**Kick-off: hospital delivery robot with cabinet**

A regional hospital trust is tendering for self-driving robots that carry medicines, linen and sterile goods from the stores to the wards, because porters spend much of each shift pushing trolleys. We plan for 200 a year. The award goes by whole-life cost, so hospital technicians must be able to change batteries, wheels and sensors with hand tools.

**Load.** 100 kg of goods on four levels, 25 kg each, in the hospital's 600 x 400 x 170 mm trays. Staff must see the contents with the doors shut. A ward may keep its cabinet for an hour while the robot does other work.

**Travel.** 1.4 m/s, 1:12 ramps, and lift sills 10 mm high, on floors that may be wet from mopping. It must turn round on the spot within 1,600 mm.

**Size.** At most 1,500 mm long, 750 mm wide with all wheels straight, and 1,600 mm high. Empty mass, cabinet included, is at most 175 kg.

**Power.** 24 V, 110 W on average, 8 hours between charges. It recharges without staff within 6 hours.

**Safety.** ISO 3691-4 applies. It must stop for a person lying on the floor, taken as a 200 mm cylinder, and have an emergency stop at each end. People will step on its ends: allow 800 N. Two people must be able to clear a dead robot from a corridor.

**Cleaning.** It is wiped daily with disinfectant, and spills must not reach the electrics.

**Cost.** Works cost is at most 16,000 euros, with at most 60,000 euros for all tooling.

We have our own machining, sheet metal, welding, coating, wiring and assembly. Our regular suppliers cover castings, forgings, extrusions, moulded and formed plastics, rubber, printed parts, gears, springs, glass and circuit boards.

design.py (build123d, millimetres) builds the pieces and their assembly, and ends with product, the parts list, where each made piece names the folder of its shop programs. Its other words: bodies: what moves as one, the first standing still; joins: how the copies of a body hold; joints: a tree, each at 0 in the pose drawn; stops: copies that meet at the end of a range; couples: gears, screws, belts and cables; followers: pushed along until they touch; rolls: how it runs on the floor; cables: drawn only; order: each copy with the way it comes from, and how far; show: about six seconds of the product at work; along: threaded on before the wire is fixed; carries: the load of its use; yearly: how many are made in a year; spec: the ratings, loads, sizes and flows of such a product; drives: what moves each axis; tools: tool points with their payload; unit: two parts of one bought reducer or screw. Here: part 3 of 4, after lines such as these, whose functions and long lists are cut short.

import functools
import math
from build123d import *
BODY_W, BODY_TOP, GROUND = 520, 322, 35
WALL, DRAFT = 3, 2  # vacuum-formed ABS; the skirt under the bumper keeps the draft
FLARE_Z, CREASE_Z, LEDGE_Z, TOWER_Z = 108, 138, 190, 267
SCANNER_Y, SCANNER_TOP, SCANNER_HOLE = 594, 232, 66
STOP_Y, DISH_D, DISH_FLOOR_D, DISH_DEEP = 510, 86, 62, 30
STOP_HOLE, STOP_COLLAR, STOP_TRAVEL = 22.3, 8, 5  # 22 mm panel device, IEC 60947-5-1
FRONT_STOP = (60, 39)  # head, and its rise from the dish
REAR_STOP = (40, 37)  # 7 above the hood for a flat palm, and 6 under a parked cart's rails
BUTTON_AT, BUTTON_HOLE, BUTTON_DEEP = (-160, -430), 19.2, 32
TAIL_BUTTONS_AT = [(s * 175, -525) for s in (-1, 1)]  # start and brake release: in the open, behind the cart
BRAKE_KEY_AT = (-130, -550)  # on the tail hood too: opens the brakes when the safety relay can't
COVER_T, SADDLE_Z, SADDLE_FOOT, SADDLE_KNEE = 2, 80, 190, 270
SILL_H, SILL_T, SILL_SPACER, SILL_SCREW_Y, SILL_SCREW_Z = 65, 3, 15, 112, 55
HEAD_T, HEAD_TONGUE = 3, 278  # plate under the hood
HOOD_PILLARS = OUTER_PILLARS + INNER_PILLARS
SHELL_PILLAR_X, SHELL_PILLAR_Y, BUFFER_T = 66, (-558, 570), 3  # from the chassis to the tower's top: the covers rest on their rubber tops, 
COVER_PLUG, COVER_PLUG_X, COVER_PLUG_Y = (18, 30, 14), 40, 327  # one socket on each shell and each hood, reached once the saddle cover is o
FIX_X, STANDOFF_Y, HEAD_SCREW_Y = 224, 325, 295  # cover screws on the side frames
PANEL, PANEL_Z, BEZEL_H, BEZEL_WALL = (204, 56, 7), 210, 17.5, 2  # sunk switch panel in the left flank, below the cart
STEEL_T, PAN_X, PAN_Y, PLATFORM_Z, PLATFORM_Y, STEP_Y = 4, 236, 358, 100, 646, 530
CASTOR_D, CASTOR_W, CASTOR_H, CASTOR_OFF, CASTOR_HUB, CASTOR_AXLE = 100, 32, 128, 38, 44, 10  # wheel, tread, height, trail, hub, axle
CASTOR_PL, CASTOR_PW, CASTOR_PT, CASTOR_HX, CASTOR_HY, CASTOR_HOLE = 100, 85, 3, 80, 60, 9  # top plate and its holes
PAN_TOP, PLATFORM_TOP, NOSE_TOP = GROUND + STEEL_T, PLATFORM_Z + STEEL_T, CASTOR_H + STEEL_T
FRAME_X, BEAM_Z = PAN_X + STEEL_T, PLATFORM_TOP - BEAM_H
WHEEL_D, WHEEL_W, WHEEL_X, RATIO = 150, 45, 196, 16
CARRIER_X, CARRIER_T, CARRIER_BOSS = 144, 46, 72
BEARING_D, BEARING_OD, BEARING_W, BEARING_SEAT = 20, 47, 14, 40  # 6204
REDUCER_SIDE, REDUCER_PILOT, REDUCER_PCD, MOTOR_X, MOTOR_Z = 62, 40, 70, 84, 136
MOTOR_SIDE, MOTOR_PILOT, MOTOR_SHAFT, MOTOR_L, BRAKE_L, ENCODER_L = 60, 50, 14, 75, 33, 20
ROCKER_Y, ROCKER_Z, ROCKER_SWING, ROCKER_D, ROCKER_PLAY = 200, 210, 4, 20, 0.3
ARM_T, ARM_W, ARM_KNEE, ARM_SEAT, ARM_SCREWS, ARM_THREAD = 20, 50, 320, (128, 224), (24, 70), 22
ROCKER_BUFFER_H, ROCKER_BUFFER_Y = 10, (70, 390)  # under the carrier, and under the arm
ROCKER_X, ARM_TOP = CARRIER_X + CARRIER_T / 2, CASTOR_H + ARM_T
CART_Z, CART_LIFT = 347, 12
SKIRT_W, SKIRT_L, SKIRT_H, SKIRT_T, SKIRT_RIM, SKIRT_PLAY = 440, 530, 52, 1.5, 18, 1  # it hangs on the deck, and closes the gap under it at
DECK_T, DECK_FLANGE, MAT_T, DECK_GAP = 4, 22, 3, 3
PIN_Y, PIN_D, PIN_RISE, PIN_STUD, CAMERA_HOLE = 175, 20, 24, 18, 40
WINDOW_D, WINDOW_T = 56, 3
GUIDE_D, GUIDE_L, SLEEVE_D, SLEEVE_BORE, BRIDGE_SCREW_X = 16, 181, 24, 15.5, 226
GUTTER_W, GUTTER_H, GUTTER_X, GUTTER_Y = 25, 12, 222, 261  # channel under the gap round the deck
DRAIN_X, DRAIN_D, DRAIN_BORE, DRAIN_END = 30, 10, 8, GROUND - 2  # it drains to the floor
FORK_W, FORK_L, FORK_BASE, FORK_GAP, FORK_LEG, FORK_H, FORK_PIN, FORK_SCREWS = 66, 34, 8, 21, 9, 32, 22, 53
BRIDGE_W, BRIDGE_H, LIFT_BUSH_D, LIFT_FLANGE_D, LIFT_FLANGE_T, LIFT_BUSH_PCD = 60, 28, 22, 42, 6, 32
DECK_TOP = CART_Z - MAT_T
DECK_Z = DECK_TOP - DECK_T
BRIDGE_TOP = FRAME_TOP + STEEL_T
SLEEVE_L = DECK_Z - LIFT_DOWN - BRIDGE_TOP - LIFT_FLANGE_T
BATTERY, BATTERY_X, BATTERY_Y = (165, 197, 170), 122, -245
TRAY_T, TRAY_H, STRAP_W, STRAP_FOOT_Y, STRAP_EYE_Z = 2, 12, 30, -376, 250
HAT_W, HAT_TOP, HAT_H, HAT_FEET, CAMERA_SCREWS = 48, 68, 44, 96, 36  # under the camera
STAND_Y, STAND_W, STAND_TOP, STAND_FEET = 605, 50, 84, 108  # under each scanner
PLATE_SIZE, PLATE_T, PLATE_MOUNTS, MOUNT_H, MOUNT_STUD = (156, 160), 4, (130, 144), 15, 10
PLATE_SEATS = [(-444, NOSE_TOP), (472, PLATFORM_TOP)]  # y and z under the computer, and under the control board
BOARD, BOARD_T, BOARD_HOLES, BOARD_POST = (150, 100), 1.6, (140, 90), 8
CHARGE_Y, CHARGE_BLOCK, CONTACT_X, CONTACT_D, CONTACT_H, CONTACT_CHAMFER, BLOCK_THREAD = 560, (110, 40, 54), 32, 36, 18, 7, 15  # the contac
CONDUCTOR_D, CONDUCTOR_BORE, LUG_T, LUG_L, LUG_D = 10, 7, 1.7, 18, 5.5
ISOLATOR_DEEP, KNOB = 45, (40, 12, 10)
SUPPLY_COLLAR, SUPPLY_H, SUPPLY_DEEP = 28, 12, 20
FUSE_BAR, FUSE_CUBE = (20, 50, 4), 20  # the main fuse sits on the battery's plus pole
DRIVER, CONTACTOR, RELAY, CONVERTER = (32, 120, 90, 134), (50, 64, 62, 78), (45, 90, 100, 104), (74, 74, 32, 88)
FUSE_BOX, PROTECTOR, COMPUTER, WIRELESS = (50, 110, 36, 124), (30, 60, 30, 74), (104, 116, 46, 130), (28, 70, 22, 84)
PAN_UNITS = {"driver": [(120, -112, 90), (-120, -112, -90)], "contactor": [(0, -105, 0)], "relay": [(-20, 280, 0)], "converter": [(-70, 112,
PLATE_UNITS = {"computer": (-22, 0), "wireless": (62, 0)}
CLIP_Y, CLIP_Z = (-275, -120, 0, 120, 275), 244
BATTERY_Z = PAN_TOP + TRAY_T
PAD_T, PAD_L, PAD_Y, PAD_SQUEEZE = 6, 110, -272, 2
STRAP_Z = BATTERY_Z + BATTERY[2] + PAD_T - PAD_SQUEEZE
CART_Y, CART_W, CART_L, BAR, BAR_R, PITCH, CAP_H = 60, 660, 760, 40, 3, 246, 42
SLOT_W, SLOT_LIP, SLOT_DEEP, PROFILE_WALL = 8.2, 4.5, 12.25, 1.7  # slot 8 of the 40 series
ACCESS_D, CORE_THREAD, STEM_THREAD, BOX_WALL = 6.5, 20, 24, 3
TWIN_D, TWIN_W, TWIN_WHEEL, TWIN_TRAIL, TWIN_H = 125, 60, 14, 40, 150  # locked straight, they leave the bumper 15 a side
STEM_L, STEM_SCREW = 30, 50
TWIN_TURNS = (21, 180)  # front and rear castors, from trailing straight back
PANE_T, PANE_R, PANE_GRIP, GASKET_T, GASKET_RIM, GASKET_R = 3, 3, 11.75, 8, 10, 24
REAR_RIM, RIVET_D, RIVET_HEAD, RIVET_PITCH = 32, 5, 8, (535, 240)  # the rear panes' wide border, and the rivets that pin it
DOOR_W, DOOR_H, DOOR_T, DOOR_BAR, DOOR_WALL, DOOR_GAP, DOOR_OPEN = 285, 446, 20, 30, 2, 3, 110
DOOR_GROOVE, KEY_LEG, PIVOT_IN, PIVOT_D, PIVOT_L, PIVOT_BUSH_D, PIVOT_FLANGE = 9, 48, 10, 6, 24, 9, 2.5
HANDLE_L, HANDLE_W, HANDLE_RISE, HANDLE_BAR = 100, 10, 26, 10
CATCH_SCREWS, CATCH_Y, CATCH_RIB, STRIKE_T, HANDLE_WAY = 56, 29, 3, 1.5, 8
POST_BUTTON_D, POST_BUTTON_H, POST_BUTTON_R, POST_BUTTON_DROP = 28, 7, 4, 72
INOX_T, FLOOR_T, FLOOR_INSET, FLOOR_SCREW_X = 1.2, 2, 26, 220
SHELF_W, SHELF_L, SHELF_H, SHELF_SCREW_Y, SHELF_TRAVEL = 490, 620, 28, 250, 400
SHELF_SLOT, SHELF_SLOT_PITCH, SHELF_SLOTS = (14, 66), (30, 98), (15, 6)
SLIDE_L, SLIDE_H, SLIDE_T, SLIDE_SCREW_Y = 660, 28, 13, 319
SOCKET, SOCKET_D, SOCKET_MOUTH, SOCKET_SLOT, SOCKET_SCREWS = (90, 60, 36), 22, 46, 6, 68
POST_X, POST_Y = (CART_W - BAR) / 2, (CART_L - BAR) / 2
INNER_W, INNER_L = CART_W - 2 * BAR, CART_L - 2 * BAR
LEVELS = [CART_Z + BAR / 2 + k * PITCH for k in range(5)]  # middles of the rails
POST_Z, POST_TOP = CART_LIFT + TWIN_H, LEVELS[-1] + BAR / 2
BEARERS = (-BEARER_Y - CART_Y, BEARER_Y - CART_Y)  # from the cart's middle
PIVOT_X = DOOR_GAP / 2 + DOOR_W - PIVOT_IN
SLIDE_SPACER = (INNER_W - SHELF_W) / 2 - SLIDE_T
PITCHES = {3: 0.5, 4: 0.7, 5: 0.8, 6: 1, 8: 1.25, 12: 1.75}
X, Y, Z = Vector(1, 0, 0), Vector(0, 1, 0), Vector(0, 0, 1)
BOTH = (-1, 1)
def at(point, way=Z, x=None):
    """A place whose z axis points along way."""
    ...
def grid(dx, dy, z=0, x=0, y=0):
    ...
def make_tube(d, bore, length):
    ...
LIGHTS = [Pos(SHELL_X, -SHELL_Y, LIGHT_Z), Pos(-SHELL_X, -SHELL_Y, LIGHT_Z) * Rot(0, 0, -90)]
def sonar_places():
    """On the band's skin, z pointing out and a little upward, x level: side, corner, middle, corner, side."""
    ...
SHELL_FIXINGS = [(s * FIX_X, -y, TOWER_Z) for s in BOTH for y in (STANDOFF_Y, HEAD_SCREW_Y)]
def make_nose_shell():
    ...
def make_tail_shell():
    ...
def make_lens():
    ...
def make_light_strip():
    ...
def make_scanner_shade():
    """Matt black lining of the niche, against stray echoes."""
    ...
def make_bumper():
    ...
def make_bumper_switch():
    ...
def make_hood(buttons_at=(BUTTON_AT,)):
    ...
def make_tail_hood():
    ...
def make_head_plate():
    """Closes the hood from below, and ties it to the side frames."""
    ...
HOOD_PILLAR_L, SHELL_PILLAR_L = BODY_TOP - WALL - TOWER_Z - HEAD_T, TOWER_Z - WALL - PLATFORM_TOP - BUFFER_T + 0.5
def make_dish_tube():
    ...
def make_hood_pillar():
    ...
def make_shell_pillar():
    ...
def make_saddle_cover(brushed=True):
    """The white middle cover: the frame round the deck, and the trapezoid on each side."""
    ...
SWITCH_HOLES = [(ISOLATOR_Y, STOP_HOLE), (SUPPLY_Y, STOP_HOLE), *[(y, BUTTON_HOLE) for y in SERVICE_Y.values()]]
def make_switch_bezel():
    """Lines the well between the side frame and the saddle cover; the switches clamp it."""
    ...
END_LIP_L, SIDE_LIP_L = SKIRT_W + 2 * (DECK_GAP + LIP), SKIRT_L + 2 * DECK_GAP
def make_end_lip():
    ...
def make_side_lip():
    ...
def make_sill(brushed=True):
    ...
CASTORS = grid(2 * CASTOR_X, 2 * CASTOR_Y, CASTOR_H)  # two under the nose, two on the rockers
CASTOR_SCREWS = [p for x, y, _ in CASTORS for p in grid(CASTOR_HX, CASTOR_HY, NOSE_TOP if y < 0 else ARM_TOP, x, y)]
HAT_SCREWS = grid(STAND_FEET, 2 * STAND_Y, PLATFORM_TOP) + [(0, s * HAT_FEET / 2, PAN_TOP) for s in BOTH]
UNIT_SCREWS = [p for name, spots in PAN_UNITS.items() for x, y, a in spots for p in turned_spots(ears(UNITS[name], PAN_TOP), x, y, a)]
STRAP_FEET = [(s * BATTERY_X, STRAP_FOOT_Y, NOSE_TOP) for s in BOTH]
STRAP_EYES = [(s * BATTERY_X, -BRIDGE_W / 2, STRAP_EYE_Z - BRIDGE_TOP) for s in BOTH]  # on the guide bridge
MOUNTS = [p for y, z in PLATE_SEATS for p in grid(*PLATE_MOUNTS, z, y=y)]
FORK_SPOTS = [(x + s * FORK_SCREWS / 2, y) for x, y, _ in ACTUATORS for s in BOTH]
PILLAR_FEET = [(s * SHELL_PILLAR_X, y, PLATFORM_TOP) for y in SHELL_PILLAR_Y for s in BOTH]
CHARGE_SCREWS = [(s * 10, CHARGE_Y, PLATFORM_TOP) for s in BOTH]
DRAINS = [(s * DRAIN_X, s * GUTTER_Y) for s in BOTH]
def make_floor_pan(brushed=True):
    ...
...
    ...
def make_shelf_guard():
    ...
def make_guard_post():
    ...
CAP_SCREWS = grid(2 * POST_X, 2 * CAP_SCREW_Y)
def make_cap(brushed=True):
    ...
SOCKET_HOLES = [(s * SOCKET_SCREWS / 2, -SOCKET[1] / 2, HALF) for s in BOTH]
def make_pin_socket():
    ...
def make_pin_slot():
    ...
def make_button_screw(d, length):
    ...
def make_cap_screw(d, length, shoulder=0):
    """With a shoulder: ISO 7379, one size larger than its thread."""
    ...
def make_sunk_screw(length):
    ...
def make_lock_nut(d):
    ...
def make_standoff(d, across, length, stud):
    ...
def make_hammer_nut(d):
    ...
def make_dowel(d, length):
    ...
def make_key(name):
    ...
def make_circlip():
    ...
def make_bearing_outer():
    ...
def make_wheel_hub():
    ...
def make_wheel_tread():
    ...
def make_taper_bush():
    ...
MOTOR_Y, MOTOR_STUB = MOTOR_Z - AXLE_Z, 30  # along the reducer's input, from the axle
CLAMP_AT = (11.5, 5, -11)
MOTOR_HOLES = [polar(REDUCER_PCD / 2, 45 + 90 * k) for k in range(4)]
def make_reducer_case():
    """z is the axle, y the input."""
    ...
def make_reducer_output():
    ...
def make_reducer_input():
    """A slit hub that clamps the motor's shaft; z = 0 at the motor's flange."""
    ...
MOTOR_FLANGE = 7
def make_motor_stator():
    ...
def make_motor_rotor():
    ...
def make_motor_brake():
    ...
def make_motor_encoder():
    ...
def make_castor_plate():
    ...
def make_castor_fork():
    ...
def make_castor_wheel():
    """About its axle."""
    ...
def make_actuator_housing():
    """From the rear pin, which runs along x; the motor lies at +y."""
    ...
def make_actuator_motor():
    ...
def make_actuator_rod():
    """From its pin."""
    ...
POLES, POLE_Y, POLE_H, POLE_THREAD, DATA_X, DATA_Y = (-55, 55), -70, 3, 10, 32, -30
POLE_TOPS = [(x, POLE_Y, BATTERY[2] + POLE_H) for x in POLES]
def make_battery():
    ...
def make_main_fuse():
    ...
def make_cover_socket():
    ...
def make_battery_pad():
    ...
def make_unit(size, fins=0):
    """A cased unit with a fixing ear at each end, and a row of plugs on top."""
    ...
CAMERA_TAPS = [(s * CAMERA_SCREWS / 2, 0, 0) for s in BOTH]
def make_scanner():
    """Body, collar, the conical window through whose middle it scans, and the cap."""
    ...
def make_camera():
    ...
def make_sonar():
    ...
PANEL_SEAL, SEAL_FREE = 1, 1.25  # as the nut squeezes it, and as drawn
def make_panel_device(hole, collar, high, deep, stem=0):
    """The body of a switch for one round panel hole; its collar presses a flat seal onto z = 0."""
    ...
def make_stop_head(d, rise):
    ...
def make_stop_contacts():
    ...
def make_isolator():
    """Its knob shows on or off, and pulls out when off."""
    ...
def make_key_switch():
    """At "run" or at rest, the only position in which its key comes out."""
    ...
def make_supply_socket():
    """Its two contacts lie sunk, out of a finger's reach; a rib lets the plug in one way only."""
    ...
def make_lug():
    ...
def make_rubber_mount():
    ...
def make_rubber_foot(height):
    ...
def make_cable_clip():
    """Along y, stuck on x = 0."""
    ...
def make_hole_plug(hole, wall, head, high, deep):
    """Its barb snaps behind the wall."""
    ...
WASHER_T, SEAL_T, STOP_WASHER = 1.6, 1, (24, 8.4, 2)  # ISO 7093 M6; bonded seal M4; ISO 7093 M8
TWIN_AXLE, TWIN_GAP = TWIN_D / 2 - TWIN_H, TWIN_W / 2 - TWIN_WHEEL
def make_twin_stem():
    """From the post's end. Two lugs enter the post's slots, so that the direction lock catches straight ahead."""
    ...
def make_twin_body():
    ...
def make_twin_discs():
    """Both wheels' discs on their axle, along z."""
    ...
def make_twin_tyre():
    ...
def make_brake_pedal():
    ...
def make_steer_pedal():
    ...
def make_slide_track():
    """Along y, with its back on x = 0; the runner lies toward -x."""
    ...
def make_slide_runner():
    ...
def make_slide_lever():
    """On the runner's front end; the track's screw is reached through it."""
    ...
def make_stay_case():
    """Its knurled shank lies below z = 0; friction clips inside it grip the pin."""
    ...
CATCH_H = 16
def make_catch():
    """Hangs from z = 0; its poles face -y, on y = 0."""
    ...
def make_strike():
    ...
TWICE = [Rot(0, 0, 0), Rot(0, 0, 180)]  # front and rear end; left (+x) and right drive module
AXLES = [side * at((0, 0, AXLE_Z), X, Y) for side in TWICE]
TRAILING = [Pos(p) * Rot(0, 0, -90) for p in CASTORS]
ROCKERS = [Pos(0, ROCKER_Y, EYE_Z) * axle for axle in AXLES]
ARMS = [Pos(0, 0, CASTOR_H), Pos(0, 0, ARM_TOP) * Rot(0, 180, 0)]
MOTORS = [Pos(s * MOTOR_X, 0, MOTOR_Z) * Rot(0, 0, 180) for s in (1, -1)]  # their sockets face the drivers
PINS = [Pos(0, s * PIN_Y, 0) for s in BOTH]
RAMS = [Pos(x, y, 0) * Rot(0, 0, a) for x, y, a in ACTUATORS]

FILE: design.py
FORKS = [ram * place for place in (Pos(0, 0, PAN_TOP), at((0, 0, DECK_Z), -Z, X)) for ram in RAMS]
STANDS = [end * Pos(0, -STAND_Y, PLATFORM_TOP) for end in TWICE]
SCANNERS = [stand * SCANNER_SEAT for stand in STANDS]
CAMERA = Pos(0, 0, PAN_TOP + HAT_H) * Rot(0, 0, 90)
PLATES = [Pos(0, y, z + MOUNT_H) for y, z in PLATE_SEATS]
BOARD_SEAT = PLATES[1] * Pos(0, 0, PLATE_T + BOARD_POST)
BATTERIES = [Pos(s * BATTERY_X, BATTERY_Y, BATTERY_Z) for s in BOTH]
PLUS_POLE = BATTERIES[1] * Pos(POLE_TOPS[1])
ISOLATOR, SUPPLY, POWER, KEY_SWITCH, LOWER = [at((FRAME_X + BEZEL_WALL, y, PANEL_Z), X, Y) for y, _ in SWITCH_HOLES]
SERVICE_BUTTONS = [POWER, LOWER]
CONTACT_BOLTS = [Pos(s * CONTACT_X, CHARGE_Y, PLATFORM_Z) for s in BOTH]
DISH_Z = BODY_TOP - DISH_DEEP
STOPS = [end * Pos(0, -STOP_Y, DISH_Z) for end in TWICE]
*BUTTONS, RELEASE = [Pos(*BUTTON_AT, BODY_TOP)] + [TWICE[1] * Pos(*p, BODY_TOP) for p in TAIL_BUTTONS_AT]
BRAKE_KEY = TWICE[1] * Pos(*BRAKE_KEY_AT, BODY_TOP)
SILL_X = FRAME_X + SILL_SPACER
SHELL_FEET = [Pos(p) for p in PILLAR_FEET]
LUGS = [bolt * at((0, 0, WASHER_T), Z, -Y) for bolt in CONTACT_BOLTS]
HEAD_TOP = TOWER_Z + HEAD_T
STANDOFF_L = BODY_TOP - COVER_T - HEAD_TOP
SHELL_SOCKET, HOOD_SOCKET = Pos(COVER_PLUG_X, -COVER_PLUG_Y, TOWER_Z), Pos(-COVER_PLUG_X, -COVER_PLUG_Y, HEAD_TOP)
BRIDGE_SCREWS = [Pos(s * BRIDGE_SCREW_X, y, BRIDGE_TOP + COVER_T) for y in BRIDGE_SCREW_Y for s in BOTH]

CART = Pos(0, CART_Y, 0)
CORNERS = [(i, j) for j in BOTH for i in BOTH]
POSTS = [CART * Pos(i * POST_X, j * POST_Y, POST_Z) for i, j in CORNERS]
TWINS = [post * Rot(0, 0, -i * TWIN_TURNS[j > 0]) for post, (i, j) in zip(POSTS, CORNERS)]
TWIN_AXLES = [twin * at((0, TWIN_TRAIL, TWIN_AXLE), X) for twin in TWINS]
TIERS, SHELF_LEVELS = LEVELS[:4:2], LEVELS[1::2]
FLOOR_RAILS = [CART * at((s * POST_X, 0, z), Y, s * X) for z in TIERS for s in BOTH]
SIDE_RAILS = [CART * at((s * POST_X, 0, z), Y, s * X) for z in (*SHELF_LEVELS, LEVELS[-1]) for s in BOTH]
DOOR_RAILS = [CART * at((0, -POST_Y, z), -X, -Y) for z in LEVELS[::2]]
CROSS_RAILS = [CART * at((0, POST_Y, z), X, Y) for z in LEVELS[::2]] + [CART * at((0, y, z), X, -Z) for z in TIERS for y in BEARERS]
RAILS = [(rail, INNER_L) for rail in FLOOR_RAILS + SIDE_RAILS] + [(rail, INNER_W) for rail in DOOR_RAILS + CROSS_RAILS]
PANE_OUT = SLOT_W / 2 - PANE_T
SIDE_PANES = [CART * at((s * (POST_X + PANE_OUT), 0, z + PITCH / 2), s * X, Y) for z in LEVELS[:4] for s in BOTH]
REAR_PANES = [CART * at((0, POST_Y + PANE_OUT, z + PITCH), Y, X) for z in TIERS]
FRONT_Y = CART_Y - CART_L / 2
DOORS = [Pos(s * (DOOR_GAP + DOOR_W) / 2, FRONT_Y + DOOR_T / 2, z + HALF + PIVOT_FLANGE + DOOR_H / 2) * Rot(0, 180 * (s < 0), 0) for z in TIERS for s in BOTH]
PIVOTS = [Pos(s * PIVOT_X, FRONT_Y + PIVOT_IN, z + HALF) for z in TIERS for s in BOTH]  # on the rail under each leaf
HANDLE_WAYS = [door * at((x - DOOR_W / 2, y, z), Y) for door in DOORS for x, y, z in HANDLE_SCREWS]
CATCHES = [Pos(0, FRONT_Y + DOOR_T + STRIKE_T, z - HALF) for z in LEVELS[2::2]]
FLOORS = [CART * Pos(0, 0, z + HALF) for z in TIERS]
SHELVES = [CART * Pos(0, 0, z + SHELF_H / 2) for z in SHELF_LEVELS]
SLIDES = [CART * Pos(s * (INNER_W / 2 - SLIDE_SPACER), 0, z) * Rot(0, 180 * (s < 0), 0) for z in SHELF_LEVELS for s in BOTH]
SLIDE_SCREWS = [slide * at((0, s * SLIDE_SCREW_Y, 0), -X, Y) for slide in SLIDES for s in BOTH]
SOCKETS = [end * Pos(0, PIN_Y, CART_Z) for end in TWICE[::-1]]
SOCKET_BOLTS = [socket * at(p, -Y, X) for socket in SOCKETS for p in SOCKET_HOLES]
CAP_FEET = [CART * at((x, y, POST_TOP), Z, Y) for x, y, _ in CAP_SCREWS]
FLOOR_FIXINGS = [floor * Pos(p) for floor in FLOORS for p in FLOOR_SCREWS]


def up(height):
    return Pos(0, 0, height)


def on_pan(name):
    return [Pos(x, y, PAN_TOP) * Rot(0, 0, a) for x, y, a in PAN_UNITS[name]]


def copies(piece, places):
    return [place * piece for place in places]


def each(places, *offsets):
    return [place * offset for place in places for offset in offsets]


def above(spots, height=0, way=Z):
    return [at(Vector(p) + Vector(way) * height, way) for p in spots]


if __name__ == "__main__":
    assembly = Compound(children=[
        make_floor_pan(),  # Floor pan-1
        make_left_side_frame(),  # Left side frame-1
        make_right_side_frame(),  # Right side frame-1
        *copies(make_bumper_rail(), each(TWICE, up(BEAM_Z))),  # Bumper rail
        *copies(make_wheel_guard(), TWICE),  # Wheel guard
        *copies(make_battery_tray(), [Pos(s * BATTERY_X, BATTERY_Y, PAN_TOP) for s in BOTH]),  # Battery tray
        *copies(make_castor_plate(), [Pos(p) for p in CASTORS]),  # Castor plate
        *copies(make_castor_fork(), TRAILING),  # Castor fork
        *copies(make_castor_wheel(), each(TRAILING, at((-CASTOR_OFF, 0, CASTOR_D / 2 - CASTOR_H), Y))),  # Castor wheel
        *copies(make_button_screw(8, 20), above(CASTOR_SCREWS[:8], STEEL_T + CASTOR_PT, -Z)),  # Castor screw
        *copies(make_button_screw(8, 35), above(CASTOR_SCREWS[8:], ARM_T + CASTOR_PT, -Z)),  # Long castor screw
        *copies(make_lock_nut(8), above(CASTOR_SCREWS)),  # Castor nut

        AXLES[0] * up(CARRIER_FACE) * make_left_wheel_carrier(),  # Left wheel carrier-1
        AXLES[1] * up(CARRIER_FACE) * make_right_wheel_carrier(),  # Right wheel carrier-1
        *copies(make_rocker_bush(), each(ROCKERS, up(CARRIER_FACE))),  # Rocker bush
        ROCKERS[0] * up(-FRAME_X) * make_rocker_shaft(),  # Rocker shaft-1
        ROCKERS[0] * up(-ROCKER_TUBE_L / 2) * make_rocker_spacer(),  # Rocker spacer-1
        *copies(make_tube(*STOP_WASHER), each(ROCKERS, up(FRAME_X))),  # Rocker washer
        *copies(make_button_screw(8, 16), each(ROCKERS, up(FRAME_X + STOP_WASHER[2]))),  # Rocker screw

        *copies(make_rocker_arm(), ARMS),  # Rocker arm
        *copies(make_cap_screw(8, 40), [at((s * x, y, CASTOR_H), -Z) for s in (1, -1) for x, y, _ in ARM_HOLES]),  # Arm screw
        *copies(make_rubber_foot(ROCKER_BUFFER_H), [at((s * ROCKER_X, y, z), -Z) for s in (1, -1) for y, z in zip(ROCKER_BUFFER_Y, (PAN_TOP, PLATFORM_TOP))]),  # Rocker buffer
        *copies(make_bearing_outer(), each(AXLES, *map(up, BEARING_X))),  # Wheel bearing outer ring
        *copies(make_tube(28.6, BEARING_D, BEARING_W), each(AXLES, *map(up, BEARING_X))),  # Wheel bearing inner ring
        *copies(make_bearing_spacer(), each(AXLES, up(BEARING_X[0] + BEARING_W))),  # Bearing spacer
        *copies(make_wheel_shaft(), AXLES),  # Wheel shaft
        *copies(make_key("reducer"), AXLES),  # Reducer key
        *copies(make_key("wheel"), AXLES),  # Wheel key
        *copies(make_circlip(), each(AXLES, up(BEARING_X[0] - 1.2))),  # Circlip
        *copies(make_bearing_cover(), each(AXLES, up(CARRIER_FACE))),  # Bearing cover
        *copies(make_reducer_case(), AXLES),  # Reducer case
        *copies(make_reducer_output(), AXLES),  # Reducer output
        *copies(make_reducer_input(), MOTORS),  # Reducer input
        *copies(make_cap_screw(4, 16), each(MOTORS, at(CLAMP_AT, Y))),  # Reducer clamp screw
        *copies(make_cap_screw(5, 60), each(AXLES, *[Pos(*p, CARRIER_FACE + STEEL_T) for p in REDUCER_HOLES])),  # Reducer screw
        *copies(make_motor_stator(), MOTORS),  # Motor stator
        *copies(make_motor_rotor(), MOTORS),  # Motor rotor
        *copies(make_motor_brake(), each(MOTORS, up(MOTOR_L))),  # Motor brake
        *copies(make_motor_encoder(), each(MOTORS, up(MOTOR_L + BRAKE_L))),  # Motor encoder
        *copies(make_cap_screw(4, 16), each(MOTORS, *above(MOTOR_HOLES, MOTOR_FLANGE))),  # Motor screw
        *copies(make_wheel_hub(), AXLES),  # Drive wheel hub
        *copies(make_wheel_tread(), AXLES),  # Drive wheel tread
        *copies(make_taper_bush(), AXLES),  # Taper bush
        *copies(make_end_cap(), each(AXLES, up(HUB_END))),  # End cap
        *copies(make_button_screw(8, 20), each(AXLES, up(HUB_END + END_CAP_T))),  # Shaft screw

        *copies(make_actuator_fork(), FORKS),  # Actuator fork
        *copies(make_actuator_housing(), each(RAMS, up(PAN_TOP + FORK_PIN))),  # Actuator housing
        *copies(make_actuator_motor(), each(RAMS, up(PAN_TOP + FORK_PIN))),  # Actuator motor
        *copies(make_actuator_rod(), each(RAMS, up(DECK_Z - FORK_PIN))),  # Actuator rod
        *copies(make_cap_screw(5, 9, FORK_GAP + FORK_LEG), each(FORKS, at((FORK_GAP / 2 + FORK_LEG, 0, FORK_PIN), X))),  # Actuator pin
        *copies(make_button_screw(5, 10), [at((*p, z), way) for z, way in ((GROUND, -Z), (DECK_TOP, Z)) for p in FORK_SPOTS]),  # Fork screw
        *copies(make_guide_bridge(), each(PINS, up(BRIDGE_TOP))),  # Guide bridge
        *copies(make_side_gutter(), each(TWICE, at((GUTTER_X, 0, BRIDGE_TOP), -Y, X))),  # Side gutter
        *copies(make_end_gutter(), each(TWICE, at((0, -GUTTER_Y, BRIDGE_TOP), -X, -Y))),  # End gutter
        *copies(make_drain_tube(), [Pos(*p, DRAIN_END) for p in DRAINS]),  # Drain tube
        *copies(make_tube(9, 4.6, SEAL_T), BRIDGE_SCREWS),  # Sealing washer
        *copies(make_button_screw(4, 12), each(BRIDGE_SCREWS, up(SEAL_T))),  # Bridge screw
        *copies(make_lift_bush(), each(PINS, up(BRIDGE_TOP))),  # Lift bush
        *copies(make_button_screw(4, 10), each(PINS, *above(LIFT_BUSH_SCREWS, BRIDGE_TOP + LIFT_FLANGE_T))),  # Bush screw
        *copies(make_guide_shaft(), each(PINS, up(DECK_Z - GUIDE_L))),  # Guide shaft
        *copies(make_short_sleeve(), each(PINS, up(DECK_Z - GUIDE_L), up(DECK_Z - SLEEVE_L))),  # Short buffer
        *copies(make_tube(*STOP_WASHER), each(PINS, up(DECK_Z - GUIDE_L - STOP_WASHER[2]))),  # Stop washer
        *copies(make_button_screw(8, 16), each(PINS, at((0, 0, DECK_Z - GUIDE_L - STOP_WASHER[2]), -Z))),  # Foot screw
        up(DECK_TOP) * make_lift_deck(),  # Lift deck-1
        up(DECK_Z - WINDOW_T) * make_camera_window(),  # Camera window-1
        up(DECK_TOP) * make_deck_mat(),  # Deck mat-1
        up(DECK_TOP + SKIRT_T) * make_deck_skirt(),  # Deck skirt-1
        *copies(make_coupling_pin(), each(PINS, up(DECK_TOP))),  # Coupling pin

        *copies(make_battery(), BATTERIES),  # Battery
        PLUS_POLE * make_main_fuse(),  # Main fuse-1
        PLUS_POLE * up(FUSE_BAR[2]) * make_cap_screw(6, 12),  # Pole screw-1
        *copies(make_battery_strap(), [Pos(s * BATTERY_X, 0, 0) for s in BOTH]),  # Battery strap
        *copies(make_battery_pad(), [Pos(s * BATTERY_X, PAD_Y, STRAP_Z) for s in BOTH]),  # Battery pad
        *copies(make_button_screw(4, 6), above(STRAP_FEET, TRAY_T) + each([PINS[0] * up(BRIDGE_TOP)], *above(STRAP_EYES, TRAY_T, -Y))),  # Strap screw
        *copies(make_unit(DRIVER, 10), on_pan("driver")),  # Servo driver
        *copies(make_unit(CONTACTOR), on_pan("contactor")),  # Contactor
        *copies(make_unit(RELAY), on_pan("relay")),  # Safety relay
        *copies(make_unit(CONVERTER, 7), on_pan("converter")),  # Converter
        *copies(make_unit(FUSE_BOX), on_pan("fuses")),  # Fuse box
        *copies(make_unit(PROTECTOR), on_pan("protector")),  # Charge protector
        *copies(make_button_screw(4, 6), above(UNIT_SCREWS + HAT_SCREWS, 2)),  # Unit screw
        at((FRAME_X, 0, PANEL_Z), X, Y) * make_switch_bezel(),  # Switch bezel-1
        ISOLATOR * make_isolator(),  # Isolator-1
        ISOLATOR * make_tube(KNOB[0], 22, SEAL_FREE),  # Isolator seal-1
        ISOLATOR * up(-BEZEL_WALL - STEEL_T - 6) * make_tube(30, 22, 6),  # Isolator nut-1
        *copies(make_panel_device(19, 22, 2.5, BUTTON_DEEP), SERVICE_BUTTONS),  # Service button
        *copies(make_tube(22, 19, SEAL_FREE), SERVICE_BUTTONS),  # Service button seal
        *copies(make_tube(25, 19, 3), each(SERVICE_BUTTONS, up(-BEZEL_WALL - STEEL_T - 3))),  # Service button nut
        KEY_SWITCH * make_key_switch(),  # Key switch-1
        KEY_SWITCH * make_tube(22, 19, SEAL_FREE),  # Key switch seal-1
        KEY_SWITCH * up(-BEZEL_WALL - STEEL_T - 3) * make_tube(25, 19, 3),  # Key switch nut-1
        SUPPLY * make_supply_socket(),  # Supply socket-1
        SUPPLY * make_tube(SUPPLY_COLLAR, 22, SEAL_FREE),  # Supply socket seal-1
        SUPPLY * up(-BEZEL_WALL - STEEL_T - 6) * make_tube(30, 22, 6),  # Supply socket nut-1
        Pos(0, CHARGE_Y, PLATFORM_Z) * make_charge_block(),  # Charge block-1
        *copies(make_button_screw(5, 16), above(CHARGE_SCREWS)),  # Block screw
        *copies(make_charge_contact(), each(CONTACT_BOLTS, Pos(0, 0, -CHARGE_BLOCK[2]))),  # Charge contact
        *copies(make_contact_tube(), each(CONTACT_BOLTS, up(-CHARGE_BLOCK[2]))),  # Contact tube
        *copies(make_lug(), LUGS),  # Ring terminal
        *copies(make_tube(18, 6.4, WASHER_T), CONTACT_BOLTS + SOCKET_BOLTS),  # Large washer
        *copies(make_cap_screw(6, 70), each(LUGS, up(LUG_T))),  # Contact screw
        *copies(make_rubber_mount(), above(MOUNTS)),  # Rubber mount
        *copies(make_electronics_plate(), PLATES),  # Electronics plate
        *copies(make_lock_nut(4), above(MOUNTS, MOUNT_H + PLATE_T)),  # Plate nut
        PLATES[0] * Pos(*PLATE_UNITS["computer"], PLATE_T) * make_unit(COMPUTER, 12),  # Computer-1
        PLATES[0] * Pos(*PLATE_UNITS["wireless"], PLATE_T) * make_unit(WIRELESS),  # Wireless module-1
        *copies(make_button_screw(4, 6), each(PLATES[:1], *above(PLATE_TAPS, 2))),  # Computer screw
        *copies(make_standoff(3, 5.5, BOARD_POST, 6), each(PLATES[1:], *above(grid(*BOARD_HOLES, PLATE_T)))),  # Board standoff
        BOARD_SEAT * make_control_board(),  # Control board-1
        *copies(make_button_screw(3, 6), each([BOARD_SEAT], *above(grid(*BOARD_HOLES, BOARD_T)))),  # Board screw
        *copies(make_scanner_bracket(), STANDS),  # Scanner bracket
        *copies(make_scanner(), SCANNERS),  # Laser scanner
        CAMERA * up(-HAT_H) * make_sensor_bracket(),  # Sensor bracket-1
        CAMERA * make_camera(),  # Docking camera-1
        *copies(make_button_screw(4, 8), each(SCANNERS, *above(SCANNER_TAPS, TRAY_T, -Z)) + each([CAMERA], *above(CAMERA_TAPS, TRAY_T, -Z))),  # Sensor screw
        *copies(make_cable_clip(), each(TWICE, *[Pos(PAN_X, y, CLIP_Z) for y in CLIP_Y])),  # Cable clip

        make_nose_shell(),  # Nose shell-1
        TWICE[1] * make_tail_shell(),  # Tail shell-1
        *copies(make_lens(), each(TWICE, *LIGHTS)),  # Light lens
        *copies(make_light_strip(), each(TWICE, *LIGHTS)),  # Light strip
        *copies(make_sonar(), each(TWICE, *sonar_places())),  # Sonar
        *copies(make_scanner_shade(), each(TWICE, Pos(0, -SCANNER_Y, LEDGE_Z))),  # Scanner shade
        *copies(make_bumper_switch(), TWICE),  # Bumper switch
        *copies(make_bumper(), TWICE),  # Bumper
        *copies(make_shell_pillar(), SHELL_FEET),  # Shell pillar
        *copies(make_rubber_foot(BUFFER_T), each(SHELL_FEET, at((0, 0, SHELL_PILLAR_L), -Z))),  # Pillar buffer
        *copies(make_button_screw(5, 12), above(PILLAR_FEET, STEEL_T, -Z) + each(TWICE, *[at((*p, TOWER_Z), -Z) for p in HOOD_PILLARS])),  # Pillar screw
        make_hood(),  # Hood-1
        TWICE[1] * make_tail_hood(),  # Tail hood-1
        *copies(make_cover_socket(), each(TWICE, SHELL_SOCKET, HOOD_SOCKET)),  # Cover socket
        *copies(make_hood_pillar(), each(TWICE, *[Pos(*p, HEAD_TOP) for p in HOOD_PILLARS])),  # Hood pillar
        *copies(make_dish_tube(), each(STOPS, up(HEAD_TOP - DISH_Z))),  # Dish tube
        *copies(make_head_plate(), each(TWICE, up(TOWER_Z))),  # Head plate
        *copies(make_button_screw(4, 12), each(TWICE, *above(SHELL_FIXINGS[1::2], HEAD_T))),  # Head plate screw
        *copies(make_standoff(4, 7, STANDOFF_L, 10), each(TWICE, *above(SHELL_FIXINGS[::2], HEAD_T))),  # Cover standoff
        *copies(make_panel_device(22, 29.5, STOP_COLLAR, 13, 18), STOPS),  # Stop button body
        STOPS[0] * make_stop_head(*FRONT_STOP),  # Front stop head-1
        STOPS[1] * make_stop_head(*REAR_STOP),  # Rear stop head-1
        *copies(make_tube(29, 22, SEAL_FREE), STOPS),  # Stop button seal
        *copies(make_tube(29, 22, 6), each(STOPS, up(-WALL - 6))),  # Stop button nut
        *copies(make_stop_contacts(), each(STOPS, up(-13))),  # Stop button contacts
        *copies(make_panel_device(19, 22, 2.5, BUTTON_DEEP), BUTTONS),  # Start button
        *copies(make_tube(22, 19, SEAL_FREE), BUTTONS),  # Start button seal
        *copies(make_tube(25, 19, 3), each(BUTTONS, up(-WALL - 3))),  # Start button nut
        RELEASE * make_panel_device(19, 22, 2.5, BUTTON_DEEP),  # Release button-1
        RELEASE * make_tube(22, 19, SEAL_FREE),  # Release button seal-1
        RELEASE * up(-WALL - 3) * make_tube(25, 19, 3),  # Release button nut-1
        BRAKE_KEY * make_key_switch(),  # Brake key-1
        BRAKE_KEY * make_tube(22, 19, SEAL_FREE),  # Brake key seal-1
        BRAKE_KEY * up(-WALL - 3) * make_tube(25, 19, 3),  # Brake key nut-1
        *copies(make_sill(), each(TWICE, at((SILL_X, 0, GROUND), X, Y))),  # Sill
        *copies(make_tube(8, 4.3, SILL_SPACER), each(TWICE, *above(SILL_SCREWS, way=X))),  # Sill spacer
        *copies(make_button_screw(4, 25), each(TWICE, *above(SILL_SCREWS, SILL_SPACER + SILL_T, X))),  # Sill screw
        up(BODY_TOP) * make_saddle_cover(),  # Saddle cover-1
        *copies(make_end_lip(), each(TWICE, at((0, -SIDE_LIP_L / 2, BODY_TOP - COVER_T), X, -Y))),  # End lip
        *copies(make_side_lip(), each(TWICE, at((SKIRT_W / 2 + DECK_GAP, 0, BODY_TOP - COVER_T), Y, X))),  # Side lip
        *copies(make_button_screw(4, 8), above(grid(2 * FIX_X, 2 * STANDOFF_Y, BODY_TOP))),  # Cover screw

        *copies(make_post(), POSTS),  # Post
        *copies(make_slot_cover(), [post * at(out * HALF, Z, out.cross(Z)) for post, (i, j) in zip(POSTS, CORNERS) for out in (i * X, j * Y)]),  # Slot cover
        *copies(make_post_button(), [at((POST_X, FRONT_Y, z - HALF - POST_BUTTON_DROP), -Y) for z in LEVELS[2::2]]),  # Post button
        *copies(make_twin_stem(), POSTS),  # Cart castor stem
        *copies(make_cap_screw(12, STEM_SCREW), each(POSTS, at((0, 0, -STEM_L), -Z))),  # Stem screw
        *copies(make_twin_body(), TWINS),  # Cart castor body
        *copies(make_brake_pedal(), TWINS),  # Cart castor red pedal
        *copies(make_steer_pedal(), TWINS[2:]),  # Cart castor green pedal
        *copies(make_twin_discs(), TWIN_AXLES),  # Cart castor wheels
        *copies(make_twin_tyre(), each(TWIN_AXLES, Rot(0, 0, 0), Rot(180, 0, 0))),  # Cart castor tyre
        *copies(make_floor_rail(), FLOOR_RAILS),  # Floor rail
        *copies(make_side_rail(), SIDE_RAILS),  # Side rail
        *copies(make_door_rail(), DOOR_RAILS),  # Door rail
        *copies(make_cross_rail(), CROSS_RAILS),  # Cross rail
        *copies(make_button_screw(8, 20), [rail * at((0, 0, s * (length / 2 + SLOT_LIP)), s * Z) for rail, length in RAILS for s in BOTH]),  # Connector screw
        *copies(make_hole_plug(ACCESS_D, PROFILE_WALL, 9, 0.8, 5), each(FLOOR_RAILS, *[at((HALF, 0, y), X) for y in BEARERS])),  # Hole plug
        *copies(make_side_pane(), SIDE_PANES),  # Side pane
        *copies(make_side_gasket(), each(SIDE_PANES, up(-GASKET_T))),  # Side gasket
        *copies(make_rear_pane(), REAR_PANES),  # Rear pane
        *copies(make_rear_gasket(), each(REAR_PANES, up(-GASKET_T))),  # Rear gasket
        *copies(make_hole_plug(RIVET_D, GASKET_T + PANE_T, RIVET_HEAD, 1.2, GASKET_T + PANE_T + 3), each(REAR_PANES, *above(RIVETS, GASKET_T, -Z))),  # Border rivet
        *copies(make_tier_floor(), FLOORS),  # Tier floor
        *copies(make_button_screw(5, 10), each(FLOOR_FIXINGS, up(FLOOR_T))),  # Floor screw
        SOCKETS[0] * make_pin_socket(),  # Pin socket-1
        SOCKETS[1] * make_pin_slot(),  # Pin slot-1
        *copies(make_cap_screw(6, 70), each(SOCKET_BOLTS, up(WASHER_T))),  # Socket screw
        *copies(make_hammer_nut(6), each(SOCKET_BOLTS, up(-SOCKET[1] - SLOT_LIP))),  # Socket nut
        *copies(make_hammer_nut(5), each(FLOOR_FIXINGS + CAP_FEET, up(-SLOT_LIP)) + each(SLIDE_SCREWS, up(-SLIDE_SPACER - SLOT_LIP))),  # Slot nut
        CART * up(POST_TOP + CAP_H) * make_cap(),  # Cap-1
        *copies(make_tube(14, 5.3, CAP_H - COVER_T), CAP_FEET),  # Cap spacer
        *copies(make_button_screw(5, 50), each(CAP_FEET, up(CAP_H))),  # Cap screw
        *copies(make_slide_track(), SLIDES),  # Slide track
        *copies(make_slide_runner(), SLIDES),  # Slide runner
        *copies(make_slide_lever(), SLIDES),  # Slide lever
        *copies(make_tube(18, 5.3, SLIDE_SPACER), each(SLIDE_SCREWS, up(-SLIDE_SPACER))),  # Slide spacer
        *copies(make_sunk_screw(45), each(SLIDE_SCREWS, up(4))),  # Slide screw
        *copies(make_shelf(), SHELVES),  # Shelf
        *copies(make_shelf_rib(), each(SHELVES, *[Pos(0, s * SHELF_SLOT_PITCH[1], -INOX_T) for s in BOTH])),  # Shelf rib
        *copies(make_shelf_guard(), each(SHELVES, Pos(0, GUARD_Y, 0))),  # Shelf guard
        *copies(make_guard_post(), each(SHELVES, Pos(0, GUARD_Y, 0))),  # Guard post
        *copies(make_button_screw(5, 8), each(SLIDES, *[at((-SLIDE_T - INOX_T, s * SHELF_SCREW_Y, 0), -X) for s in BOTH])),  # Shelf screw

        *copies(make_hinge_stile(), each(DOORS, Pos(DOOR_W / 2, 0, 0) * Rot(0, 0, 180))),  # Hinge stile
        *copies(make_handle_stile(), each(DOORS, Pos(-DOOR_W / 2, 0, 0))),  # Handle stile
        *copies(make_door_bar(), each(DOORS, *[at((0, 0, s * DOOR_H / 2), X, -s * Z) for s in BOTH])),  # Door bar
        *copies(make_corner_key(), each(DOORS, *[at((i * DOOR_W / 2, 0, j * DOOR_H / 2), -i * j * Y, -i * X) for i in BOTH for j in BOTH])),  # Corner key
        *copies(make_door_pane(), each(DOORS, at((0, PANE_T / 2, 0), -Y, X))),  # Door pane
        *copies(make_dowel(PIVOT_D, PIVOT_L), each(PIVOTS, up(PIVOT_FLANGE + PIVOT_SEAT - PIVOT_L))),  # Door pivot
        *copies(make_handle(), each(DOORS, at((HANDLE_IN - (DOOR_W + HANDLE_W) / 2, -DOOR_T / 2, 0), X, Z))),  # Handle
        *copies(make_button_screw(4, 8), each(HANDLE_WAYS, up(DOOR_WALL - DOOR_T))),  # Handle screw
        *copies(make_hole_plug(HANDLE_WAY, DOOR_WALL, 11, 1.5, 8), HANDLE_WAYS),  # Handle plug
        *copies(make_pivot_bush(), PIVOTS),  # Pivot bush
        *copies(make_dowel(PIVOT_D, PIVOT_L), each(PIVOTS, up(PIVOT_FLANGE + DOOR_H - PIVOT_SEAT))),  # Door stay pin
        *copies(make_stay_case(), each(PIVOTS, at((0, 0, 2 * PITCH - BAR), -Z))),  # Door stay case
        *copies(make_catch(), CATCHES),  # Door catch
        *copies(make_strike(), each(CATCHES, *[Pos(s * 12.5, -STRIKE_T, -CATCH_H + 6) for s in BOTH])),  # Catch strike
        *copies(make_button_screw(4, 8), each(CATCHES, *[at((s * CATCH_SCREWS / 2, CATCH_Y - DOOR_T - STRIKE_T, -3), -Z) for s in BOTH])),  # Catch screw
    ])


# ================================================================ The product
def made(material, finish, *names, **words):
    return {name: {"folder": name.lower().replace(" ", "_"), "material": material, "finish": finish, **words} for name in names}


def unit(bought, *parts):
    """The parts of one bought unit: name, material, finish, grams, and threads if it has any."""
    return {p[0]: {"bought": bought, "material": p[1], "finish": p[2], "grams": p[3], **({"threads": p[4]} if len(p) > 4 else {})} for p in parts}


def threads(spots, d, length, way, male=False, pitch=None):
    return [{"male": male, "d": d, "pitch": pitch or PITCHES[d], "from": list(p), "to": list(Vector(p) + way * length)} for p in spots]


O = [(0, 0, 0)]
WHITE, GREY, SILVER, FRAME_PAINT = "#f1f0eb paint", "#7d7d82 paint", "#c4c3c0 paint", "dark grey paint"
STEEL, ALLOY, SHEET_ALLOY, PROFILE, INOX = "mild steel S235", "aluminium 6061-T6", "aluminium 5052-H32", "aluminium 6063-T6", "stainless steel 304"
BUTTON_SCREWS = {  # all screws without a lock nut are bought with a nylon locking patch
    "M3x6": ["Board screw"], "M4x6": ["Unit screw", "Computer screw", "Strap screw"], "M4x8": ["Sensor screw", "Catch screw", "Handle screw", "Cover screw"],
    "M4x10": ["Bush screw"], "M4x12": ["Head plate screw", "Bridge screw"], "M4x25": ["Sill screw"], "M5x8": ["Shelf screw"], "M5x10": ["Fork screw", "Floor screw"], "M5x12": ["Pillar screw"],
    "M5x16": ["Block screw"], "M5x50": ["Cap screw"], "M8x16": ["Foot screw", "Rocker screw"], "M8x20": ["Shaft screw", "Connector screw", "Castor screw"], "M8x35": ["Long castor screw"]}

STANDARD = {"Reducer screw": "ISO4762 M5x60", "Motor screw": "ISO4762 M4x16", "Contact screw": "ISO4762 M6x70", "Socket screw": "ISO4762 M6x70", "Slide screw": "ISO10642 M5x45",
            "Arm screw": "ISO4762 M8x40", "Pole screw": "ISO4762 M6x12", "Stem screw": f"ISO4762 M12x{STEM_SCREW}", "Rocker buffer": f"FOOT 20x{ROCKER_BUFFER_H}",
            "Castor nut": "ISO7040 M8", "Plate nut": "ISO10511 M4", "Pillar buffer": "FOOT 20x3", "Door pivot": "ISO2338 6x24", "Wheel bearing outer ring": "BEARING 6204", "Wheel bearing inner ring": "BEARING 6204",
            **{name: f"ISO7380 {size}" for size, names in BUTTON_SCREWS.items() for name in names}}
PIECES = {
    **made(STEEL, FRAME_PAINT, "Floor pan", "Left side frame", "Right side frame", "Bumper rail", "Wheel guard", "Battery tray", "Guide bridge"),
    **made(STEEL, "zinc steel", "Bearing cover", "Battery strap", "Sensor bracket", "Scanner bracket", "End cap"),
    **made("free-cutting steel 11SMnPb30", "blackened steel", "Bearing spacer"),
    **made("steel C45", "blackened steel", "Wheel shaft"),
    **made("hardened shaft steel", "steel", "Guide shaft", threads=threads(O, 8, END_THREAD, Z) + threads([(0, 0, GUIDE_L)], 8, END_THREAD, -Z)),
    **made("hardened shaft steel", "steel", "Rocker shaft", threads=threads(O, 8, END_THREAD, Z) + threads([(0, 0, 2 * FRAME_X)], 8, END_THREAD, -Z)),
    **made("TPU", "#d98a1f plastic", "Short buffer"),
    **made(ALLOY, "aluminium", "Left wheel carrier", "Right wheel carrier", "Rocker arm", "Hood pillar", "Shell pillar"),
    **made(ALLOY, WHITE, "Head plate"),
    **made("phosphor bronze", "bronze", "Lift bush", "Rocker bush"),
    **made(INOX, "stainless steel", "Coupling pin", threads=threads([(0, 0, PIN_THREAD - PIN_STUD)], 8, PIN_THREAD, -Z, True)),
    **made(SHEET_ALLOY, "black paint", "Lift deck", "Deck skirt"),
    **made("rubber NBR", "black rubber", "Deck mat"),
    **made(SHEET_ALLOY, "aluminium", "Electronics plate", "Handle", "Corner key", "Tier floor"),
    **made("FR4", "green", "Control board"),
    **made("acetal (POM)", "black plastic", "Charge block", "Pin socket", "Pin slot"),
    **made("copper", "nickel", "Charge contact", "Contact tube"),
    **made("ABS", GREY, "Nose shell", "Tail shell"),
    **made("ABS", WHITE, "Hood", "Tail hood"),
    **made(SHEET_ALLOY, WHITE, "Saddle cover"),
    **made(SHEET_ALLOY, GREY, "Sill"),
    **made("acrylic", "#e2b4ff plastic", "Light lens"),
    **made("acrylic", "clear", "Camera window"),
    **made("PA12", "black plastic", "Scanner shade", "Switch bezel"),
    **made("foam", "black rubber", "Bumper"),
    **made(PROFILE, "aluminium", "Actuator fork", "Post", "Floor rail", "Side rail", "Door rail", "Cross rail", "Hinge stile", "Handle stile", "Door bar", "Dish tube", "End lip", "Side lip"),
    **made(PROFILE, "aluminium", "Rocker spacer", "Side gutter", "End gutter", "Drain tube"),
    **made("PVC", "#b4b3b2 plastic", "Slot cover", flexible=True),
    **made("ABS", "white plastic", "Post button"),
    **made("acetal (POM)", "white plastic", "Pivot bush"),
    **made("PC", "clear", "Side pane", "Rear pane", "Door pane"),
    **made("foam", "#b0afaa rubber", "Side gasket", "Rear gasket"),
    **made(INOX, "stainless steel", "Shelf", "Shelf rib", "Shelf guard", "Guard post"),
    **made(SHEET_ALLOY, SILVER, "Cap"),
    **{name: {"bought": size} for name, size in STANDARD.items()},
    **unit("swivel castor, top plate 100 x 85, 100 x 32 crowned polyurethane, 150 kg", ("Castor plate", "zinc steel", "zinc steel", 295), ("Castor fork", "zinc steel", "zinc steel", 304), ("Castor wheel", "polyurethane", "grey", 198)),
    **unit("parallel key DIN 6885 A 5 x 5 x 20", ("Reducer key", "steel C45", "steel", 4)),
    **unit("parallel key DIN 6885 A 6 x 6 x 16", ("Wheel key", "steel C45", "steel", 4)),
    "Circlip": {"bought": "external circlip DIN 471 20 x 1.2", "material": "spring steel", "finish": "blackened steel", "grams": 1.3, "flexible": True},
    **unit("right-angle planetary reducer 16:1, size 60, hollow output 14, 30 N m, with lip seal",
           ("Reducer case", "aluminium and steel", "aluminium", 1250, threads([(*p, CARRIER_X) for p in REDUCER_HOLES], 5, 14, -Z) + threads([(x, MOTOR_Y, MOTOR_X + y) for x, y, _ in MOTOR_HOLES], 4, 12, -Y)),
           ("Reducer output", "steel", "steel", 200), ("Reducer input", "steel", "steel", 90, threads([(CLAMP_AT[0], -0.75, CLAMP_AT[2])], 4, 12, -Y)),
           ("Reducer clamp screw", "alloy steel", "blackened steel", 2, threads(O, 4, 16, -Z, True))),
    **unit("brushless servo motor 24 V 200 W, 3000 rpm, 0.64 N m, peak 1.9 N m, flange 60, with spring brake 1.3 N m and encoder 2500 lines",
           ("Motor stator", "aluminium and steel", "black paint", 700), ("Motor rotor", "steel", "steel", 330), ("Motor brake", "steel", "dark grey paint", 400), ("Motor encoder", "PA6-GF30", "black plastic", 70)),
    **unit("drive wheel 150 x 45, polyurethane on aluminium, 250 kg, with taper-lock bush 1108 bore 20",
           ("Drive wheel hub", "aluminium", "aluminium", 600), ("Drive wheel tread", "polyurethane", "#c9862b rubber", 230), ("Taper bush", "cast iron", "blackened steel", 110)),
    **unit("electric linear actuator 24 V 2.8 A, 1500 N, 10 mm/s, stroke 75, 207 between pins, self-locking, with end switches and Hall encoder",
           ("Actuator housing", "aluminium and zinc", "aluminium", 500), ("Actuator motor", "steel", "black paint", 340), ("Actuator rod", "stainless steel", "chrome", 230)),
    **unit("shoulder screw ISO 7379 6 x 30, M5", ("Actuator pin", "alloy steel", "blackened steel", 11, threads([(0, 0, -FORK_GAP - FORK_LEG)], 5, 9, -Z, True))),
    **unit("large washer ISO 7093 M8", ("Stop washer", "mild steel", "zinc steel", 6)),
    **unit("large washer ISO 7093 M8, 24 x 2", ("Rocker washer", "mild steel", "zinc steel", 6)),
    **unit("large washer ISO 7093 M6", ("Large washer", "mild steel", "zinc steel", 2.8)),
    **unit("bonded seal M4, 4.6 x 9 x 1, steel ring with nitrile lip", ("Sealing washer", "mild steel", "zinc steel", 0.3)),
    **unit("bare ring terminal 6 mm2, M6", ("Ring terminal", "copper, tinned", "tin", 2.1)),
    **unit("LiFePO4 battery 12.8 V 50 Ah, 197 x 165 x 170, for series use, with management board, thermistor, charge counter and CAN", ("Battery", "ABS", "#2d4f8a plastic", 6300, threads(POLE_TOPS[1:], 6, POLE_THREAD, -Z))),
    **unit("self-adhesive foam strip 25 x 6", ("Battery pad", "foam", "black rubber", 3)),
    **unit("servo driver 24 V, 15 A, peak 40 A, CANopen, with logic supply, precharge, brake output, encoder output, safe stop 1 and safe torque off", ("Servo driver", "aluminium", "black paint", 380)),
    **unit("two-pole DC contactor 80 A, coil 24 V with suppressor, mirror contact", ("Contactor", "PBT-GF30", "black plastic", 320)),
    **unit("programmable safety relay 24 V, PL d: twelve input pairs, two encoder inputs, field selection, delayed outputs, a 3 A contact pair, CAN", ("Safety relay", "PA6", "yellow plastic", 260)),
    **unit("DC converter 24 V to 12 V 8 A, fused inputs and distribution terminals", ("Converter", "aluminium", "aluminium", 290)),
    **unit("battery terminal fuse 60 A, 58 V, 10 kA, with insulated holder", ("Main fuse", "PBT-GF30", "red plastic", 70)),
    **unit("covered fuse box 32 V, five ways, with minus bar", ("Fuse box", "PBT-GF30", "black plastic", 160)),
    **unit("in-line socket, 12 poles, 24 V 3 A, keyed and latching, with self-adhesive holder", ("Cover socket", "PA6", "black plastic", 8)),
    **unit("charge protector 24 V 15 A: two inputs, each with ideal diode and fuse", ("Charge protector", "PBT-GF30", "black plastic", 80)),
    **unit("battery isolator switch 100 A, 22 mm, with removable knob", ("Isolator", "PA6-GF30", "red plastic", 110, threads([(0, 0, -1)], 22, 14, -Z, True, 1.5)), ("Isolator nut", "PA6", "black plastic", 4, threads(O, 22, 6, Z, pitch=1.5)),
           ("Isolator seal", "rubber NBR", "black rubber", 1)),
    **unit("rubber buffer mount 15 x 15 M4, two studs 10 mm", ("Rubber mount", "rubber NR", "black rubber", 8, threads(O, 4, MOUNT_STUD, -Z, True) + threads([(0, 0, MOUNT_H)], 4, MOUNT_STUD, Z, True))),
    **unit("fanless computer 12 V 25 W with CAN, Ethernet, USB and inertial sensor", ("Computer", "aluminium", "dark grey paint", 750)),
    **unit("wireless module 2.4 and 5 GHz, USB 5 V, with antenna", ("Wireless module", "ABS", "white plastic", 45)),
    **unit("hexagon standoff M3 x 8, male and female", ("Board standoff", "brass", "nickel", 2, threads(O, 3, 6, -Z, True) + threads([(0, 0, BOARD_POST)], 3, 6, -Z))),
    **unit("male-female hexagon standoff M4 x 50 + 10, 7 across flats, steel", ("Cover standoff", "mild steel", "zinc steel", 16, threads(O, 4, 10, -Z, True) + threads([(0, 0, STANDOFF_L)], 4, 9.6, -Z))),
    **unit("safety laser scanner 24 V 6 W, PL d, 80 x 80 x 95, protective range 5 m, Ethernet, with protective outputs and eight switched fields",
           ("Laser scanner", "aluminium and PC", "black plastic", 800, threads(SCANNER_TAPS, 4, 9, Z))),
    **unit("code-reading camera, USB 5 V 2 W, with ring light", ("Docking camera", "aluminium", "black paint", 130, threads(CAMERA_TAPS, 4, 9, Z))),
    **unit("self-adhesive cable clip 25 x 25", ("Cable clip", "PA6", "white plastic", 3)),
    **unit("self-adhesive LED strip 24 V 2 W, 10 wide", ("Light strip", "silicone", "#c04dff plastic", 6)),
    **unit("ultrasonic sensor 5 V, 40 kHz, serial bus", ("Sonar", "ABS", "black plastic", 9)),
    **unit("self-adhesive tape switch 16 x 2, four-wire", ("Bumper switch", "PVC", "yellow plastic", 45)),
    **unit("emergency stop button 22 mm, twist release, 2 NC", ("Stop button body", "PA6", "black plastic", 14, threads([(0, 0, -0.5)], 22, 12.5, -Z, True, 1.5)), ("Front stop head", "PA6", "#a3162a plastic", 24),
           ("Rear stop head", "PA6", "#a3162a plastic", 14), ("Stop button nut", "PA6", "grey plastic", 4, threads(O, 22, 6, Z, pitch=1.5)), ("Stop button contacts", "PA6", "grey plastic", 28),
           ("Stop button seal", "rubber NBR", "black rubber", 0.4)),
    **unit("panel push button 19 mm, 24 V, 1 NO", ("Start button", "stainless steel", "stainless steel", 22, threads([(0, 0, -0.5)], 19, 14, -Z, True, 1)), ("Start button nut", "brass", "nickel", 5, threads(O, 19, 3, Z, pitch=1)),
           ("Start button seal", "rubber NBR", "black rubber", 0.1)),
    **unit("panel push button 19 mm, 24 V 3 A, two changeover contacts, momentary", ("Service button", "stainless steel", "stainless steel", 22, threads([(0, 0, -0.5)], 19, 14, -Z, True, 1)),
           ("Service button nut", "brass", "nickel", 5, threads(O, 19, 3, Z, pitch=1)), ("Service button seal", "rubber NBR", "black rubber", 0.1)),
    **unit("panel push button 19 mm, 24 V, 2 NO, momentary", ("Release button", "stainless steel", "stainless steel", 22, threads([(0, 0, -0.5)], 19, 14, -Z, True, 1)),
           ("Release button nut", "brass", "nickel", 5, threads(O, 19, 3, Z, pitch=1)), ("Release button seal", "rubber NBR", "black rubber", 0.1)),
    **unit("panel key switch 19 mm, 24 V 3 A, 1 NO, spring return, key free at rest", ("Brake key", "zinc", "chrome", 40, threads([(0, 0, -0.5)], 19, 14, -Z, True, 1)),
           ("Brake key nut", "brass", "nickel", 5, threads(O, 19, 3, Z, pitch=1)), ("Brake key seal", "rubber NBR", "black rubber", 0.1)),
    **unit("panel key switch 19 mm, 24 V, 2 positions, two changeover contacts, key free in one position", ("Key switch", "zinc", "chrome", 40, threads([(0, 0, -0.5)], 19, 14, -Z, True, 1)),
           ("Key switch nut", "brass", "nickel", 5, threads(O, 19, 3, Z, pitch=1)), ("Key switch seal", "rubber NBR", "black rubber", 0.1)),
    **unit("sealed panel socket 22 mm, 2 poles, 24 V 30 A, keyed", ("Supply socket", "PA6", "black plastic", 20, threads([(0, 0, -1)], 22, 14, -Z, True, 1.5)),
           ("Supply socket nut", "PA6", "black plastic", 4, threads(O, 22, 6, Z, pitch=1.5)), ("Supply socket seal", "rubber NBR", "black rubber", 0.3)),
    **unit("aluminium round spacer M4 x 15, plain, outside 8", ("Sill spacer", "aluminium", "aluminium", 1.5)),
    **unit("aluminium spacer 14 x 5.3 x 40", ("Cap spacer", "aluminium", "aluminium", 14)),
    **unit("aluminium spacer 18 x 5.3 x 32", ("Slide spacer", "aluminium", "dark grey", 20)),
    **unit("medical twin-wheel castor 125, 60 wide, M12, with pedal lock and direction lock, 100 kg", ("Cart castor stem", "mild steel", "zinc steel", 70), ("Cart castor body", "PA6", "#f1f0eb plastic", 290),
           ("Cart castor red pedal", "PA6", "#a3162a plastic", 15), ("Cart castor green pedal", "PA6", "#1d7a4e plastic", 18), ("Cart castor wheels", "PA6", "#e8e6e0 plastic", 330), ("Cart castor tyre", "polyurethane", "#66625f rubber", 60)),
    **unit("hole plug 6.5, grey", ("Hole plug", "LDPE", "#c4c3c0 plastic", 0.2)),
    **unit("nylon push rivet 5, head 8, grip 11", ("Border rivet", "PA6", "dark grey plastic", 0.3)),
    **unit("hole plug 8 mm, flat head 11, panel 0.8 to 2.5", ("Handle plug", "PA6", "#c4c3c0 plastic", 0.3)),
    **unit("hammer nut for profile 40, slot 8, M5, steel", ("Slot nut", "mild steel", "zinc steel", 5, threads([(0, 0, 2.2)], 5, 7.2, -Z))),
    **unit("hammer nut for profile 40, slot 8, M6, steel", ("Socket nut", "mild steel", "zinc steel", 5, threads([(0, 0, 2.2)], 6, 7.2, -Z))),
    **unit("aluminium drawer slide 28 x 660, travel 400, 40 kg a pair, locks when shut, with release lever", ("Slide track", "aluminium", "aluminium", 310), ("Slide lever", "PA6", "black plastic", 4),
           ("Slide runner", "aluminium", "aluminium", 220, threads([(-SLIDE_T, s * SHELF_SCREW_Y, 0) for s in BOTH], 5, 8.9, X))),
    **unit("torque hinge insert 0.3 N m, knurled case 9, pin 6", ("Door stay case", "steel", "zinc steel", 7), ("Door stay pin", "steel", "steel", 5)),
    **unit("double magnetic catch 68 x 16, 2 kg a leaf, with self-adhesive strike plates", ("Door catch", "ABS", "#c4c3c0 plastic", 24), ("Catch strike", "mild steel", "zinc steel", 2)),
}


def n(name, *numbers):
    return [f"{name}-{k}" for k in numbers]


def first(name, count):
    return n(name, *range(1, count + 1))


def lot(k, *names, per=1):
    """The k-th lot of copies of each name, counted from 0."""
    return [copy for name in names for copy in n(name, *range(k * per + 1, k * per + per + 1))]


def spot(place, point=(0, 0, 0)):
    return [round(v, 3) for v in (place * Pos(point)).position]


def way_of(place, way=Z):
    return [round(v, 6) for v in Vector(spot(place, way * 1000)).sub(place.position) / 1000]


# ---- Bodies and joints
HANDS = ("left", "right")
DOOR_NAMES = [f"{tier} {hand} door" for tier in ("lower", "upper") for hand in HANDS]
SHELF_NAMES = ["lower shelf", "upper shelf"]
BODIES, JOINTS, STOPS_MET, JOINS = {"chassis": ["Floor pan-1"]}, [], [], []


def joint(name, kind, on, members, point, axis, ends=(), **words):
    """A joint, the body of the same name that it moves, and the copies that meet at the ends of its range."""
    BODIES[name] = members
    JOINTS.append({"name": name, "type": kind, "on": on, "moves": name, "at": list(point), "axis": list(axis), **words})
    STOPS_MET.extend({"joint": name, "at": value, "between": pair} for value, pair in zip(words.get("range", ()), ends))


CARRIERS, FRAMES, HOODS = ["Left wheel carrier-1", "Right wheel carrier-1"], ["Left side frame-1", "Right side frame-1"], ["Hood-1", "Tail hood-1"]
for k, hand in enumerate(HANDS):
    carried = ([CARRIERS[k]] + lot(k, "Rocker bush", "Rocker arm", "Bearing cover", "Reducer case", "Motor stator", "Motor brake", "Motor encoder") + lot(k, "Wheel bearing outer ring", per=2)
               + lot(k, "Reducer screw", "Motor screw", "Arm screw", per=4) + lot(3 - k, "Castor plate") + lot(3 - k, "Castor nut", per=4) + lot(1 - k, "Long castor screw", per=4))
    joint(f"{hand} suspension", "hinge", "chassis", carried, spot(ROCKERS[k], (0, 0, CARRIER_FACE)), X, range=[-ROCKER_SWING, ROCKER_SWING],
          ends=[[f"Rocker arm-{k + 1}", f"Rocker buffer-{2 * k + 2}"], [CARRIERS[k], f"Rocker buffer-{2 * k + 1}"]])
    turning = lot(k, "Wheel shaft", "Bearing spacer", "Reducer key", "Wheel key", "Circlip", "Reducer output", "Drive wheel hub", "Drive wheel tread", "Taper bush", "End cap", "Shaft screw") + lot(k, "Wheel bearing inner ring", per=2)
    joint(f"{hand} wheel", "hinge", f"{hand} suspension", turning, spot(AXLES[k], (0, 0, WHEEL_X + WHEEL_W / 2)), X)
    joint(f"{hand} rotor", "hinge", f"{hand} suspension", lot(k, "Motor rotor", "Reducer input", "Reducer clamp screw"), spot(MOTORS[k]), Z)
